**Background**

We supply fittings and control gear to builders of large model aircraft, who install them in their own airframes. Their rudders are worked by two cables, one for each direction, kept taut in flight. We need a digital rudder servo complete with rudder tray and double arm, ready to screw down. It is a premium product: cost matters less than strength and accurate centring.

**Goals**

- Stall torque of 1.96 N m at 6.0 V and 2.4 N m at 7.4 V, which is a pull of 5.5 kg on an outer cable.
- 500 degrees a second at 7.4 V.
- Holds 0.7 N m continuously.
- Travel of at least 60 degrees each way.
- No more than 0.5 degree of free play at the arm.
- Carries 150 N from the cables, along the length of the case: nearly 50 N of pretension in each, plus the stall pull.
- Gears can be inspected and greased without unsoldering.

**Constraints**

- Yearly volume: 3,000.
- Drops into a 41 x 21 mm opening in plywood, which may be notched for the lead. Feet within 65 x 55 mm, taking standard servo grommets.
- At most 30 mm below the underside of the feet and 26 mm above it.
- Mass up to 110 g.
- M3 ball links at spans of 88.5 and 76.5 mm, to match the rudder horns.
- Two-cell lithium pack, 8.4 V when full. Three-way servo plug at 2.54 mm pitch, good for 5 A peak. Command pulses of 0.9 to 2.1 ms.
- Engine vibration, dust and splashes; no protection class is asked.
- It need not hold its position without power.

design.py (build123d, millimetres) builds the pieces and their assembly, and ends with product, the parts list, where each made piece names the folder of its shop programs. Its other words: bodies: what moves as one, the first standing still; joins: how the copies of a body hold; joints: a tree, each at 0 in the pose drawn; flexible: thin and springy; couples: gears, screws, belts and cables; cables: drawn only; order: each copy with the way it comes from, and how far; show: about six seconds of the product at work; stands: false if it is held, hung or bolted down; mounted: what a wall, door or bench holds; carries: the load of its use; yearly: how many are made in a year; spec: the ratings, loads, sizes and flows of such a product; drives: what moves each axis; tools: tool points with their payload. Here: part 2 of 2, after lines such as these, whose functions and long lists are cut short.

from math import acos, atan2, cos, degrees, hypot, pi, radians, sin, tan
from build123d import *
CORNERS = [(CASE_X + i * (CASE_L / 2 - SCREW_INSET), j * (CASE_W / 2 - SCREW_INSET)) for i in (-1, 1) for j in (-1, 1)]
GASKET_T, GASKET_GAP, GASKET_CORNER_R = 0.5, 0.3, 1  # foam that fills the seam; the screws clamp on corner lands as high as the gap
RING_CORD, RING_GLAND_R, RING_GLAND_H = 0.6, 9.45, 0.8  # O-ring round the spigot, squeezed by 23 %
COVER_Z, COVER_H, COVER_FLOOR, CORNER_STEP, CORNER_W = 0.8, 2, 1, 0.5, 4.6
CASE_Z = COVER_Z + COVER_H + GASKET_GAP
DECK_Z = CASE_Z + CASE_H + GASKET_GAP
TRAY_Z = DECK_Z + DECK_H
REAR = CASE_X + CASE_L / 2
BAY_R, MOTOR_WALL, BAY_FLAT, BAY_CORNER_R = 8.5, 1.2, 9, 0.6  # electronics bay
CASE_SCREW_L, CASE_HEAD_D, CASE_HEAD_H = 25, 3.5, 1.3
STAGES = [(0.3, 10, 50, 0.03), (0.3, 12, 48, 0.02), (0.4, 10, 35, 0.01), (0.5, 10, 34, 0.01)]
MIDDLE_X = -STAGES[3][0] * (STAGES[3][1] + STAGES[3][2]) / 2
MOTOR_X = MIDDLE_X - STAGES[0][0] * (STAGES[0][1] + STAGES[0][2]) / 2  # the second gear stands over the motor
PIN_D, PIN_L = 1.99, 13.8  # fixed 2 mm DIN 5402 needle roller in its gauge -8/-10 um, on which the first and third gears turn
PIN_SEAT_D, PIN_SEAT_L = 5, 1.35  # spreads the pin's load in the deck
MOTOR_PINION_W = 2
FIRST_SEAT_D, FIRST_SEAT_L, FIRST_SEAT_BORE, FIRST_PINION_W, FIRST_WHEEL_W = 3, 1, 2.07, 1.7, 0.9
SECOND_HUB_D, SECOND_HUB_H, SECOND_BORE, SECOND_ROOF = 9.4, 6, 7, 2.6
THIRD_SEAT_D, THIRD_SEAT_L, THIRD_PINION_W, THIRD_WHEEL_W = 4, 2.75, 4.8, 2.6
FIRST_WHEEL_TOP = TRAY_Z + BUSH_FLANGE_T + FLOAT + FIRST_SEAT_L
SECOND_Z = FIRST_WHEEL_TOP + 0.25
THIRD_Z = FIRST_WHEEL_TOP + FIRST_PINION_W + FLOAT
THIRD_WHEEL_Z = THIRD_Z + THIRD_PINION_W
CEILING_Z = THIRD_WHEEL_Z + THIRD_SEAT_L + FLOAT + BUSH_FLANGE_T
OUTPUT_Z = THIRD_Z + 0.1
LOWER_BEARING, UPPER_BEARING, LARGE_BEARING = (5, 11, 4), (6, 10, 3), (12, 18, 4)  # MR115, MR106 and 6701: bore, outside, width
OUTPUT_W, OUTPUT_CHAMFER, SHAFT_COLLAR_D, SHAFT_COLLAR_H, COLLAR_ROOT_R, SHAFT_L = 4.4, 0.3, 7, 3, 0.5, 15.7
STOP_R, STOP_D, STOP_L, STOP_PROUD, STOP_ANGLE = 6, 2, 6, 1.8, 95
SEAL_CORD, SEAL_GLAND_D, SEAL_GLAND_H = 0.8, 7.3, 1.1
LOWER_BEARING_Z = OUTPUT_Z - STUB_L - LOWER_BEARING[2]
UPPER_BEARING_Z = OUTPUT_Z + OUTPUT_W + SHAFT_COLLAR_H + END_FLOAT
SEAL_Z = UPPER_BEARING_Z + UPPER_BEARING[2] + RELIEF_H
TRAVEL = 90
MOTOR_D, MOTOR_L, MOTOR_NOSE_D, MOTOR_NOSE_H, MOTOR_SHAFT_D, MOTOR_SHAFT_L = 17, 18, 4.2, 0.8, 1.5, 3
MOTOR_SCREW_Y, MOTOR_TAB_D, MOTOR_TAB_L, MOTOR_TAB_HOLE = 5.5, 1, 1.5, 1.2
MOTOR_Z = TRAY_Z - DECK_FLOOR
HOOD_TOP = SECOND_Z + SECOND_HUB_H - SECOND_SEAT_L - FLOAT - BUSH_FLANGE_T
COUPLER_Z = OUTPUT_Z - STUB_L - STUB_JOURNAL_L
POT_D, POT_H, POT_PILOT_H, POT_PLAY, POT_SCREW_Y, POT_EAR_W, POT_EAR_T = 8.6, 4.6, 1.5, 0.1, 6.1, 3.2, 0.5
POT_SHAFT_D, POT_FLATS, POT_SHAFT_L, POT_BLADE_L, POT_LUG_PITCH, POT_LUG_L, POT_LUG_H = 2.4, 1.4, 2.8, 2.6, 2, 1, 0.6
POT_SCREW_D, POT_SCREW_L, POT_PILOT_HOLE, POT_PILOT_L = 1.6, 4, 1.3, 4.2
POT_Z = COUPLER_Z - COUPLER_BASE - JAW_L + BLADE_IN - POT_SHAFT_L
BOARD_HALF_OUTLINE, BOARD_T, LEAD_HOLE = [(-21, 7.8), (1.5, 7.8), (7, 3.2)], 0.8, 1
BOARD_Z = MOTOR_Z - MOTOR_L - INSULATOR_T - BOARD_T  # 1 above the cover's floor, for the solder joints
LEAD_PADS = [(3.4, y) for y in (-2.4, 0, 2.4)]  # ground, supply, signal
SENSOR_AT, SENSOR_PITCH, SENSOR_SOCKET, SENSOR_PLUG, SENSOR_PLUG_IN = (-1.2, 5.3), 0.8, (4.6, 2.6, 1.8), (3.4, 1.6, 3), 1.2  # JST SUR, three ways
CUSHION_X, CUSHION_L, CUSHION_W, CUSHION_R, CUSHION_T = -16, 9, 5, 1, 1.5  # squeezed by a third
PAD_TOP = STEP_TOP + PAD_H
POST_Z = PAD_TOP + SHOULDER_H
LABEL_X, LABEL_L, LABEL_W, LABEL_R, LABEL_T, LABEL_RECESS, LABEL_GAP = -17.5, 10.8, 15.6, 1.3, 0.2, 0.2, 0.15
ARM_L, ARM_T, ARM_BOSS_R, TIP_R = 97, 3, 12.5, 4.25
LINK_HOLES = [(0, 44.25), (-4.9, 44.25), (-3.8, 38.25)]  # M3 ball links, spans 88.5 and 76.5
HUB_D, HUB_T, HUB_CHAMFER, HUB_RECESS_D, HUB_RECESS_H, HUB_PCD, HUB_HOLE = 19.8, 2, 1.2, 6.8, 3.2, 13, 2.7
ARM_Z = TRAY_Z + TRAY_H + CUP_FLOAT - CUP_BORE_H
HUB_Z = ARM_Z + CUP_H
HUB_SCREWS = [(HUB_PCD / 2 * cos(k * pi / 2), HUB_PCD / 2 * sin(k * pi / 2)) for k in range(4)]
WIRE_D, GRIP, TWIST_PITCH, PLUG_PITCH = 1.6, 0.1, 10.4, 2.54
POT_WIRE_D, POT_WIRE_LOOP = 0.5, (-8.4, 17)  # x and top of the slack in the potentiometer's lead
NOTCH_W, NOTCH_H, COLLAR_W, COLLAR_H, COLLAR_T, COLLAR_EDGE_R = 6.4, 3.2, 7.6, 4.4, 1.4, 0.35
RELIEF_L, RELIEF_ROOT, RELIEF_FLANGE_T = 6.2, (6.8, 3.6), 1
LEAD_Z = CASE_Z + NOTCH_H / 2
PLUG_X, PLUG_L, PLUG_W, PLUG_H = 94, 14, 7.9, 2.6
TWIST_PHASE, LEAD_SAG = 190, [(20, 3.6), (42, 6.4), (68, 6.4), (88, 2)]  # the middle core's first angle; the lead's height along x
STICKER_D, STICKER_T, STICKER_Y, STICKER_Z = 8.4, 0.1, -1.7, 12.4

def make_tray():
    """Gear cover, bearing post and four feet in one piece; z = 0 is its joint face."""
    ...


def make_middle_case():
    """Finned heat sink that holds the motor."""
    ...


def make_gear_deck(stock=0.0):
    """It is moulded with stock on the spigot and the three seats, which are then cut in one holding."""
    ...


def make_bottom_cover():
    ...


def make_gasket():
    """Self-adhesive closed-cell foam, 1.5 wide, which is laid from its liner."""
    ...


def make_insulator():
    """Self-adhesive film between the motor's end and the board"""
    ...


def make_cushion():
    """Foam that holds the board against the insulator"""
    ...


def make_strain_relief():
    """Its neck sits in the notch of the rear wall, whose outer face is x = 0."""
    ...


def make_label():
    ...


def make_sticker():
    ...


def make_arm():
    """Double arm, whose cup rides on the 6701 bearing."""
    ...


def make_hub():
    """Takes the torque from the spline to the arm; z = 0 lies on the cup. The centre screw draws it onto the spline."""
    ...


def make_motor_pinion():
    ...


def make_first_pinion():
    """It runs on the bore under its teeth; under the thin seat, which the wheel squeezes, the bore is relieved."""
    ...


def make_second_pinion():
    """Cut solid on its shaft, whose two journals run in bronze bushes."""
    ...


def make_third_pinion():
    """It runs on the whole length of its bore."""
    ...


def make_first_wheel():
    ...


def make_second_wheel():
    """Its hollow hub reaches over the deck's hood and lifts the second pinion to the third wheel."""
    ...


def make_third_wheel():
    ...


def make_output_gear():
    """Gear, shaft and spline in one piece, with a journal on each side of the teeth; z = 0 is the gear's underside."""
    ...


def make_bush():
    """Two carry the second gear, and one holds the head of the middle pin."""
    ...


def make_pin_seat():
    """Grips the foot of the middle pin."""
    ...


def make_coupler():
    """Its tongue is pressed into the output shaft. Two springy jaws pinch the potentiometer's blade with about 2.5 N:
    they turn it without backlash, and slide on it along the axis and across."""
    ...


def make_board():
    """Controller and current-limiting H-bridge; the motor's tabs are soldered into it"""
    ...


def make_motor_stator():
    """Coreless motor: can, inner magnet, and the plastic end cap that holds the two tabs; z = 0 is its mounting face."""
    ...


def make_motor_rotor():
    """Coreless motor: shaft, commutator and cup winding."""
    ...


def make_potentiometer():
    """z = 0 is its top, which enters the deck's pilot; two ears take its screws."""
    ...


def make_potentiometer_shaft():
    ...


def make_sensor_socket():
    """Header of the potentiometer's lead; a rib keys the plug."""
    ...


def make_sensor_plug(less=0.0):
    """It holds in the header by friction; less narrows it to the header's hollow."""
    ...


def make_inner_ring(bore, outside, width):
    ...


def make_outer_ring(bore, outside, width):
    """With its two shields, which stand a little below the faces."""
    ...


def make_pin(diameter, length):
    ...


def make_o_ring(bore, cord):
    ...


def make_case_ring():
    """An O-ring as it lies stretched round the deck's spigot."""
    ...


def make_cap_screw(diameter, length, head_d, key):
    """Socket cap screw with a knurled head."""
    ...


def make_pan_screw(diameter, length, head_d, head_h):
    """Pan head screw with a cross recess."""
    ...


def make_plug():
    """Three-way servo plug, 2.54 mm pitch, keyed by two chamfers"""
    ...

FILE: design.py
def lead_wire(k):
    """One core of the twisted lead (k = -1, 0, 1), from its pad through the strain relief to the plug."""
    pad_x, pad_y = LEAD_PADS[k + 1]
    way = [(pad_x, pad_y, BOARD_Z + BOARD_T + WIRE_D / 2), (BAY_R - RELIEF_FLANGE_T, k * WIRE_D, LEAD_Z), (REAR + COLLAR_T, k * WIRE_D, LEAD_Z), (REAR + RELIEF_L, k * WIRE_D, LEAD_Z)]
    through = [["frame", point, [1, 0, 0]] for point in way]
    start, radius = REAR + RELIEF_L + 6, 0.6 * WIRE_D
    for n in range(int((PLUG_X - 8 - start) / TWIST_PITCH * 4) + 1):
        x, turn = start + n * TWIST_PITCH / 4, radians(90 * n + TWIST_PHASE - 120 * k)
        z = next(z0 + (z1 - z0) * (x - x0) / (x1 - x0) for (x0, z0), (x1, z1) in zip(LEAD_SAG, LEAD_SAG[1:]) if x <= x1)
        rate = 2 * pi / TWIST_PITCH * radius
        through.append(["frame", [x, radius * cos(turn), z + radius * sin(turn)], [1, -rate * sin(turn), rate * cos(turn)]])
    return through + [["frame", [PLUG_X + 2, k * PLUG_PITCH, PLUG_H / 2], [1, 0, 0]]]


def pot_wire(k):
    """One core of the potentiometer's lead (k = -1, 0, 1), with the loop that lets it be plugged in before the board goes home."""
    lug_z, plug_top = POT_Z - POT_H + POT_LUG_H, BOARD_Z + BOARD_T + SENSOR_SOCKET[2] - SENSOR_PLUG_IN + SENSOR_PLUG[2]
    (x, y), aside, (loop_x, loop_z) = SENSOR_AT, k * SENSOR_PITCH, POT_WIRE_LOOP
    way = [([-POT_D / 2 - POT_LUG_L, k * POT_LUG_PITCH, lug_z], [-1, 0, 0]), ([loop_x + aside, k * POT_LUG_PITCH - 1, lug_z + 3.5], [0, 0, 1]), ([loop_x + aside, y / 2 + aside, loop_z], [0, 1, 0]),
           ([loop_x + aside, y + 1, lug_z + 3], [0, 0, -1]), ([(loop_x + x) / 2, y + 0.5, plug_top + 3 + aside], [1, 0, 0]), ([x + aside, y, plug_top], [0, 0, -1])]
    return [["frame", *point] for point in way]


if __name__ == "__main__":
    gasket, bush = make_gasket(), make_bush()
    case_screw = make_pan_screw(2, CASE_SCREW_L, CASE_HEAD_D, CASE_HEAD_H)
    motor_screw, pot_screw = make_pan_screw(1.6, 3, 3.2, 1.3), make_pan_screw(POT_SCREW_D, POT_SCREW_L, 3, 0.9)
    hub_screw = make_cap_screw(2.5, 5, 4.5, 2)
    FLIP = (180, 0, 0)
    assembly = Compound(children=[
        Location((0, 0, CASE_Z)) * make_middle_case(),  # Middle case-1
        Location((0, 0, COVER_Z)) * make_bottom_cover(),  # Bottom cover-1
        Location((0, 0, DECK_Z)) * make_gear_deck(),  # Gear deck-1
        Location((0, 0, TRAY_Z)) * make_tray(),  # Tray-1
        *[Location((0, 0, z - GASKET_GAP)) * gasket for z in (CASE_Z, DECK_Z)],  # Gasket
        Location((0, 0, TRAY_Z + RING_GLAND_H / 2)) * make_case_ring(),  # Case ring-1
        *[Location((x, y, COVER_Z + CORNER_STEP), FLIP) * case_screw for x, y in CORNERS],  # Case screw
        Location((LABEL_X, 0, TRAY_Z + PAD_TOP - LABEL_RECESS)) * make_label(),  # Label-1
        Location((REAR, STICKER_Y, STICKER_Z), (0, 90, 0)) * make_sticker(),  # Sticker-1
        Location((REAR, 0, LEAD_Z)) * make_strain_relief(),  # Strain relief-1
        Location((PLUG_X, 0, 0)) * make_plug(),  # Plug-1
        Location((0, 0, BOARD_Z)) * make_board(),  # Board-1
        Location((*SENSOR_AT, BOARD_Z + BOARD_T)) * make_sensor_socket(),  # Sensor socket-1
        Location((*SENSOR_AT, BOARD_Z + BOARD_T + SENSOR_SOCKET[2] - SENSOR_PLUG_IN)) * make_sensor_plug(),  # Sensor plug-1
        Location((MOTOR_X, 0, BOARD_Z + BOARD_T)) * make_insulator(),  # Insulator-1
        Location((CUSHION_X, 0, BOARD_Z - CUSHION_T)) * make_cushion(),  # Cushion-1
        Location((MOTOR_X, 0, MOTOR_Z)) * make_motor_stator(),  # Motor stator-1
        Location((MOTOR_X, 0, MOTOR_Z)) * make_motor_rotor(),  # Motor rotor-1
        *[Location((MOTOR_X, y, TRAY_Z)) * motor_screw for y in (-MOTOR_SCREW_Y, MOTOR_SCREW_Y)],  # Motor screw
        Location((MOTOR_X, 0, MOTOR_Z + MOTOR_SHAFT_L - MOTOR_PINION_W)) * make_motor_pinion(),  # Motor pinion-1
        Location((0, 0, POT_Z)) * make_potentiometer(),  # Potentiometer-1
        Location((0, 0, POT_Z)) * make_potentiometer_shaft(),  # Potentiometer shaft-1
        *[Location((0, y, POT_Z - POT_PILOT_H - POT_EAR_T), FLIP) * pot_screw for y in (-POT_SCREW_Y, POT_SCREW_Y)],  # Potentiometer screw
        Location((0, 0, COUPLER_Z)) * make_coupler(),  # Coupler-1
        Location((MOTOR_X, 0, HOOD_TOP)) * bush,  # Bush-1
        *[Location((x, 0, CEILING_Z), FLIP) * bush for x in (MIDDLE_X, MOTOR_X)],  # Bush
        Location((MIDDLE_X, 0, TRAY_Z)) * make_pin_seat(),  # Pin seat-1
        Location((MIDDLE_X, 0, TRAY_Z - PIN_SEAT_L)) * make_pin(PIN_D, PIN_L),  # Middle pin-1
        Location((MIDDLE_X, 0, FIRST_WHEEL_TOP - FIRST_WHEEL_W), (0, 0, 180 / STAGES[0][2])) * make_first_wheel(),  # First wheel-1
        Location((MIDDLE_X, 0, FIRST_WHEEL_TOP), (0, 0, 180 / STAGES[1][1])) * make_first_pinion(),  # First pinion-1
        Location((MOTOR_X, 0, SECOND_Z)) * make_second_wheel(),  # Second wheel-1
        Location((MOTOR_X, 0, SECOND_Z + SECOND_HUB_H)) * make_second_pinion(),  # Second pinion-1
        Location((MIDDLE_X, 0, THIRD_WHEEL_Z + THIRD_WHEEL_W), FLIP) * make_third_wheel(),  # Third wheel-1
        Location((MIDDLE_X, 0, THIRD_WHEEL_Z), (180, 0, 180 / STAGES[3][1])) * make_third_pinion(),  # Third pinion-1
        Location((0, 0, OUTPUT_Z)) * make_output_gear(),  # Output gear-1
        Location((STOP_R, 0, OUTPUT_Z + OUTPUT_W + STOP_PROUD - STOP_L)) * make_pin(STOP_D, STOP_L),  # Stop pin-1
        Location((0, 0, LOWER_BEARING_Z)) * make_inner_ring(*LOWER_BEARING),  # Lower bearing inner ring-1
        Location((0, 0, LOWER_BEARING_Z)) * make_outer_ring(*LOWER_BEARING),  # Lower bearing outer ring-1
        Location((0, 0, UPPER_BEARING_Z)) * make_inner_ring(*UPPER_BEARING),  # Upper bearing inner ring-1
        Location((0, 0, UPPER_BEARING_Z)) * make_outer_ring(*UPPER_BEARING),  # Upper bearing outer ring-1
        Location((0, 0, SEAL_Z + SEAL_GLAND_H / 2)) * make_o_ring(UPPER_BEARING[0], SEAL_CORD),  # Shaft seal-1
        Location((0, 0, TRAY_Z + POST_Z)) * make_inner_ring(*LARGE_BEARING),  # Arm bearing inner ring-1
        Location((0, 0, TRAY_Z + POST_Z)) * make_outer_ring(*LARGE_BEARING),  # Arm bearing outer ring-1
        Location((0, 0, ARM_Z)) * make_arm(),  # Arm-1
        Location((0, 0, HUB_Z)) * make_hub(),  # Hub-1
        *[Location((x, y, HUB_Z + HUB_T)) * hub_screw for x, y in HUB_SCREWS],  # Hub screw
        Location((0, 0, HUB_Z + HUB_T - HUB_RECESS_H)) * make_pan_screw(2.5, 6, 5, 2.1),  # Centre screw-1
    ])

RED = "#b3121b anodised aluminium"
GEAR_STEEL = "case-hardening steel 16MnCr5"
MOTOR = "coreless DC motor 17 x 18 with plastic end cap, 7.4 V, 21000 rpm, 1.27 ohm, 3.33 mN m/A"
POT = "servo potentiometer 5k, 220 degrees"
MR115, MR106, B6701 = "ball bearing MR115ZZ 5x11x4", "ball bearing MR106ZZ 6x10x3", "ball bearing 6701ZZ 12x18x4"
AXIS = [0, 0, 1]
ABOVE, BELOW = [0, 0, 1], [0, 0, -1]


def copies(name, count):
    return [f"{name}-{n + 1}" for n in range(count)]


product = {
    "name": "Digital rudder servo with bearing tray",
    "yearly": 3000,
    "pieces": {
        "Tray": {"folder": "tray", "material": "aluminium 6061-T6", "finish": RED},
        "Arm": {"folder": "arm", "material": "aluminium 7075-T6", "finish": "aluminium"},
        "Hub": {"folder": "hub", "material": "aluminium 6061-T6", "finish": RED},
        "Middle case": {"folder": "middle_case", "material": "aluminium 6063-T6", "finish": "#141414 anodised aluminium", "inside": "aluminium"},  # only grooves and motor bore are bare
        "Gear deck": {"folder": "gear_deck", "material": "PBT-GF30", "finish": "black plastic"},  # keeps its sizes in damp air
        "Bottom cover": {"folder": "bottom_cover", "material": "PA6-GF30", "finish": "black plastic"},
        "Gasket": {"folder": "gasket", "material": "foam", "finish": "black rubber"},
        "Strain relief": {"folder": "strain_relief", "material": "rubber NBR", "finish": "black rubber"},
        "Cushion": {"folder": "cushion", "material": "foam", "finish": "black rubber"},
        "Insulator": {"folder": "insulator", "material": "PET", "finish": "white plastic"},
        "Label": {"folder": "label", "material": "PET", "finish": "#b82626 plastic"},
        "Board": {"folder": "board", "material": "FR4", "finish": "green plastic"},
        "Coupler": {"folder": "coupler", "material": "acetal (POM)", "finish": "black plastic", "flexible": True},
        "Bush": {"folder": "bush", "material": "phosphor bronze", "finish": "bronze"},
        "Pin seat": {"folder": "pin_seat", "material": "brass C360", "finish": "brass"},
        "Motor pinion": {"folder": "motor_pinion", "material": "brass C360", "finish": "brass"},
        "First wheel": {"folder": "first_wheel", "material": "alloy steel 42CrMo4", "finish": "steel"},
        "First pinion": {"folder": "first_pinion", "material": GEAR_STEEL, "finish": "steel"},
        "Second wheel": {"folder": "second_wheel", "material": GEAR_STEEL, "finish": "steel"},
        "Second pinion": {"folder": "second_pinion", "material": GEAR_STEEL, "finish": "steel"},
        "Third wheel": {"folder": "third_wheel", "material": GEAR_STEEL, "finish": "steel"},
        "Third pinion": {"folder": "third_pinion", "material": GEAR_STEEL, "finish": "steel"},
        "Output gear": {"folder": "output_gear", "material": GEAR_STEEL, "finish": "steel"},
        "Motor stator": {"bought": MOTOR, "material": "steel", "finish": "zinc steel", "grams": 17,
                         "threads": [{"male": False, "d": 1.6, "pitch": 0.35, "from": [0, y, 0], "to": [0, y, -2.6]} for y in (-MOTOR_SCREW_Y, MOTOR_SCREW_Y)]},
        "Motor rotor": {"bought": MOTOR, "material": "copper", "finish": "copper", "grams": 3},
        "Potentiometer": {"bought": POT, "material": "PBT-GF30", "finish": "#1f4f8f plastic", "grams": 1.2},
        "Potentiometer shaft": {"bought": POT, "material": "brass", "finish": "brass", "grams": 0.2},
        "Sensor socket": {"bought": "keyed three-way header JST BM03B-SURS, 0.8 mm", "material": "PA6", "finish": "white plastic", "grams": 0.03},
        "Sensor plug": {"bought": "keyed three-way plug JST 03SUR-32S, 0.8 mm", "material": "PA6", "finish": "white plastic", "grams": 0.02},
        "Lower bearing inner ring": {"bought": MR115, "material": "steel", "finish": "steel", "grams": 0.5},
        "Lower bearing outer ring": {"bought": MR115, "material": "steel", "finish": "steel", "grams": 1},
        "Upper bearing inner ring": {"bought": MR106, "material": "steel", "finish": "steel", "grams": 0.3},
        "Upper bearing outer ring": {"bought": MR106, "material": "steel", "finish": "steel", "grams": 0.5},
        "Arm bearing inner ring": {"bought": B6701, "material": "steel", "finish": "steel", "grams": 1.1},
        "Arm bearing outer ring": {"bought": B6701, "material": "steel", "finish": "steel", "grams": 2},
        "Middle pin": {"bought": "hardened needle roller DIN 5402 2x13.8, G2, gauge -8/-10 um", "material": "bearing steel 100Cr6", "finish": "steel", "grams": 0.34},
        "Stop pin": {"bought": "hardened dowel pin ISO 8734 2x6", "material": "bearing steel 100Cr6", "finish": "steel", "grams": 0.15},
        "Shaft seal": {"bought": "ORING 6x0.8", "finish": "black rubber"},
        "Case ring": {"bought": "nitrile O-ring, 0.6 cord, 29 bore, stretched round the spigot", "material": "rubber NBR", "finish": "black rubber", "grams": 0.03},
        "Case screw": {"bought": "pan head screw JIS B1111 M2x25", "material": "steel", "finish": "nickel", "grams": 0.6,
                       "threads": [{"male": True, "d": 2, "pitch": 0.4, "from": [0, 0, 0], "to": [0, 0, -CASE_SCREW_L]}]},
        "Motor screw": {"bought": "ISO7045 M1.6x3"},
        "Potentiometer screw": {"bought": "pan head thread-forming screw 1.6x4", "material": "steel", "finish": "zinc steel", "grams": 0.07,
                                "threads": [{"male": True, "d": POT_SCREW_D, "pitch": -0.5, "from": [0, 0, 0], "to": [0, 0, -POT_SCREW_L]}]},
        "Hub screw": {"bought": "ISO4762 M2.5x5", "finish": "nickel"},
        "Centre screw": {"bought": "ISO7045 M2.5x6", "finish": "blackened steel"},
        "Sticker": {"bought": "self-adhesive inspection dot 8.4 mm", "material": "PET", "finish": "#9a5a2a plastic", "grams": 0.01},
        "Plug": {"bought": "keyed three-way servo plug 2.54 mm, gold contacts, 5 A peak", "material": "PA6", "finish": "black plastic", "grams": 0.6},
    },
    "bodies": {
        "frame": ["Middle case-1"],
        "arm": ["Arm-1", "Hub-1", *copies("Hub screw", 4), "Centre screw-1", "Output gear-1", "Stop pin-1", "Coupler-1", "Potentiometer shaft-1",
                "Lower bearing inner ring-1", "Upper bearing inner ring-1", "Arm bearing outer ring-1"],
        "third gear": ["Third wheel-1", "Third pinion-1"],
        "second gear": ["Second wheel-1", "Second pinion-1"],
        "first gear": ["First wheel-1", "First pinion-1"],
        "rotor": ["Motor rotor-1", "Motor pinion-1"],
    },
    # The case, motor, hub and centre screws are set with removable thread locker, which no join lists
    "joins": [
        ["Bush-1", "Gear deck-1", "press"], ["Bush-2", "Tray-1", "press"], ["Bush-3", "Tray-1", "press"], ["Pin seat-1", "Gear deck-1", "press"], ["Middle pin-1", "Pin seat-1", "press"],
        ["Motor pinion-1", "Motor rotor-1", "press"], ["First pinion-1", "First wheel-1", "press"], ["Second pinion-1", "Second wheel-1", "press"],
        ["Third pinion-1", "Third wheel-1", "press"], ["Stop pin-1", "Output gear-1", "press"], ["Hub-1", "Output gear-1", "press"],
        ["Lower bearing outer ring-1", "Gear deck-1", "press"], ["Upper bearing outer ring-1", "Tray-1", "press"], ["Arm bearing inner ring-1", "Tray-1", "press"],
        ["Coupler-1", "Output gear-1", "press"], ["Coupler-1", "Potentiometer shaft-1", "clamp"],
        ["Board-1", "Motor stator-1", "solder"], ["Sensor socket-1", "Board-1", "solder"], ["Sensor plug-1", "Sensor socket-1", "press"],
        ["Insulator-1", "Motor stator-1", "glue"], ["Gasket-1", "Bottom cover-1", "glue"], ["Gasket-2", "Middle case-1", "glue"],
        ["Cushion-1", "Board-1", "glue"], ["Label-1", "Tray-1", "glue"], ["Sticker-1", "Middle case-1", "glue"],
    ],
    "joints": [
        {"name": "output", "type": "hinge", "on": "frame", "moves": "arm", "at": [0, 0, ARM_Z], "axis": AXIS, "range": [-TRAVEL, TRAVEL]},
        {"name": "third gear", "type": "hinge", "on": "frame", "moves": "third gear", "at": [MIDDLE_X, 0, THIRD_Z], "axis": AXIS},
        {"name": "second gear", "type": "hinge", "on": "frame", "moves": "second gear", "at": [MOTOR_X, 0, SECOND_Z + SECOND_HUB_H], "axis": AXIS},
        {"name": "first gear", "type": "hinge", "on": "frame", "moves": "first gear", "at": [MIDDLE_X, 0, FIRST_WHEEL_TOP], "axis": AXIS},
        {"name": "rotor", "type": "hinge", "on": "frame", "moves": "rotor", "at": [MOTOR_X, 0, MOTOR_Z], "axis": AXIS},
    ],

    "couples": [
        {"follows": "third gear", "drive": "output", "ratio": -STAGES[3][2] / STAGES[3][1], "between": ["Third pinion-1", "Output gear-1"]},
        {"follows": "second gear", "drive": "third gear", "ratio": -STAGES[2][2] / STAGES[2][1], "between": ["Second pinion-1", "Third wheel-1"]},
        {"follows": "first gear", "drive": "second gear", "ratio": -STAGES[1][2] / STAGES[1][1], "between": ["First pinion-1", "Second wheel-1"]},
        {"follows": "rotor", "drive": "first gear", "ratio": -STAGES[0][2] / STAGES[0][1], "between": ["Motor pinion-1", "First wheel-1"]},
    ],
    # Stalled at the 4.6 A limit: 4.6 A x 3.33 mN m/A x 238 x 0.69 = 2.52 N m at 7.4 V; behind 0.25 ohm of bridge and lead, 2.16 N m at 6 V; 21000 rpm / 238 = 529 degrees a second before drag
    "drives": [{"joint": "output", "by": ["Motor stator-1", "Motor rotor-1"], "rated": 1.96, "peak": 2.4, "speed": 500, "brake": False}],
    "tools": [{"on": "Arm-1", "at": [LINK_HOLES[0][0], -LINK_HOLES[0][1], ARM_Z + ARM_T], "payload_kg": 5.5}],  # no weight hangs here: it is the level stall pull on a rudder cable
    # Supply: 6.0 to 7.4 V (8.4 full) from the receiver pack, by the red and black cores to the board's H-bridge, which limits the current to 4.6 A.
    # Logic: 3.3 V, 10 mA from the board's regulator, for the controller, the motor's thermistor and the potentiometer (three thin wires on a keyed plug).
    # Motor: its two tabs are soldered to the bridge's outputs, which drive and brake it. Command: 0.9 to 2.1 ms pulses on the yellow core.
    # There is no holding brake, fuse or stop button: the board cuts the bridge on a short and holds it back when the motor is hot, the aircraft's switch cuts the supply, and the keyed plug keeps its polarity.
    "cables": [*[{"d": WIRE_D, "finish": colour, "through": lead_wire(k)} for k, colour in ((-1, "black plastic"), (0, "#c8201e plastic"), (1, "#dcb81e plastic"))],
               *[{"d": POT_WIRE_D, "finish": colour, "through": pot_wire(k)} for k, colour in ((-1, "black plastic"), (0, "white plastic"), (1, "#c8201e plastic"))]],
    # The lead is threaded through the strain relief and soldered to the loose board, where its cores lie flat, in line with the relief.
    # The potentiometer is plugged in before relief and board go home; only the motor's two tabs are soldered in the case, from below.
    "order": [
        {"put": ["Gear deck-1"]},
        {"put": ["Bush-1", "Pin seat-1"], "from": ABOVE, "travel": 15},
        {"put": ["Lower bearing inner ring-1", "Lower bearing outer ring-1"], "from": ABOVE, "travel": 12},
        {"group": "first gear", "steps": [{"put": ["First wheel-1"]}, {"put": ["First pinion-1"], "from": ABOVE, "travel": 5}]},
        {"put": ["@first gear"], "path": [[2.5, 0, 0], [0, 0, 10]]},  # the gripper holds it under the hood until the pin is through
        {"put": ["Middle pin-1"], "from": ABOVE, "travel": 16},
        {"group": "motor", "steps": [{"put": ["Motor stator-1", "Motor rotor-1"]}, {"put": ["Motor pinion-1"], "from": ABOVE, "travel": 5}, {"put": ["Insulator-1"], "from": BELOW, "travel": 4}]},
        {"put": ["@motor"], "from": BELOW, "travel": 14},
        {"put": copies("Motor screw", 2), "from": ABOVE, "travel": 18},
        {"put": ["Potentiometer-1", "Potentiometer shaft-1"], "from": BELOW, "travel": 28},
        {"put": copies("Potentiometer screw", 2), "from": BELOW, "travel": 22},
        {"group": "second gear", "steps": [{"put": ["Second wheel-1"]}, {"put": ["Second pinion-1"], "from": ABOVE, "travel": 7}]},
        {"put": ["@second gear"], "from": ABOVE, "travel": 12},
        {"group": "output", "steps": [{"put": ["Output gear-1"]}, {"put": ["Stop pin-1"], "from": ABOVE, "travel": 17}, {"put": ["Coupler-1"], "from": BELOW, "travel": 5}]},
        {"put": ["@output"], "from": ABOVE, "travel": 22},
        {"group": "third gear", "steps": [{"put": ["Third pinion-1"]}, {"put": ["Third wheel-1"], "from": ABOVE, "travel": 5}]},
        {"put": ["@third gear"], "from": ABOVE, "travel": 22},
        {"put": ["Case ring-1"], "from": ABOVE, "travel": 20},
        {"group": "tray", "steps": [{"put": ["Tray-1"]}, {"put": ["Bush-2", "Bush-3", "Shaft seal-1"], "from": BELOW, "travel": 16},
                                    {"put": ["Upper bearing inner ring-1", "Upper bearing outer ring-1"], "from": BELOW, "travel": 15},
                                    {"put": ["Arm bearing inner ring-1", "Arm bearing outer ring-1"], "from": ABOVE, "travel": 6}]},
        {"put": ["@tray"], "from": ABOVE, "travel": 20},
        {"group": "middle case", "steps": [{"put": ["Middle case-1"]}, {"put": ["Gasket-2"], "from": ABOVE, "travel": 3}]},
        {"put": ["@middle case"], "from": BELOW, "travel": 18},
        {"group": "board", "steps": [{"put": ["Board-1"]}, {"put": ["Sensor socket-1"], "from": ABOVE, "travel": 3}, {"put": ["Cushion-1"], "from": BELOW, "travel": 3},
                                     {"put": ["Sensor plug-1"], "from": ABOVE, "travel": 4}]},
        {"put": ["Strain relief-1"], "from": BELOW, "travel": 7},
        {"put": ["@board"], "from": BELOW, "travel": 8},
        {"group": "cover", "steps": [{"put": ["Bottom cover-1"]}, {"put": ["Gasket-1"], "from": ABOVE, "travel": 3}]},
        {"put": ["@cover"], "from": BELOW, "travel": 5},
        {"put": copies("Case screw", 4), "from": BELOW, "travel": 28},
        {"put": ["Label-1"], "from": ABOVE, "travel": 8},
        {"put": ["Arm-1"], "from": ABOVE, "travel": 8},
        {"put": ["Hub-1"], "from": ABOVE, "travel": 8},
        {"put": ["Centre screw-1"], "from": ABOVE, "travel": 11},
        {"put": copies("Hub screw", 4), "from": ABOVE, "travel": 7},
        {"put": ["Sticker-1"], "from": [1, 0, 0], "travel": 14},
        {"put": ["Plug-1"], "from": [1, 0, 0], "travel": 5},
    ],
    "show": [{"move": {"output": 60}, "seconds": 1}, {"move": {"output": -60}, "seconds": 1.4}, {"move": {"output": TRAVEL}, "seconds": 1.4},
             {"move": {"output": -TRAVEL}, "seconds": 1.4}, {"move": {"output": 0}, "seconds": 0.8}],
    "carries": [{"on": ["Arm-1"], "newtons": 150, "way": [-1, 0, 0]}],  # two pretensioned cables and the stall pull
    "stands": False,
    "mounted": ["Tray-1"],
    "spec": {"grams": 92, "volts": 7.4, "size": [None, ARM_L, None], "loads": [{"joint": "output", "newton_metres": 2.4}]},
}
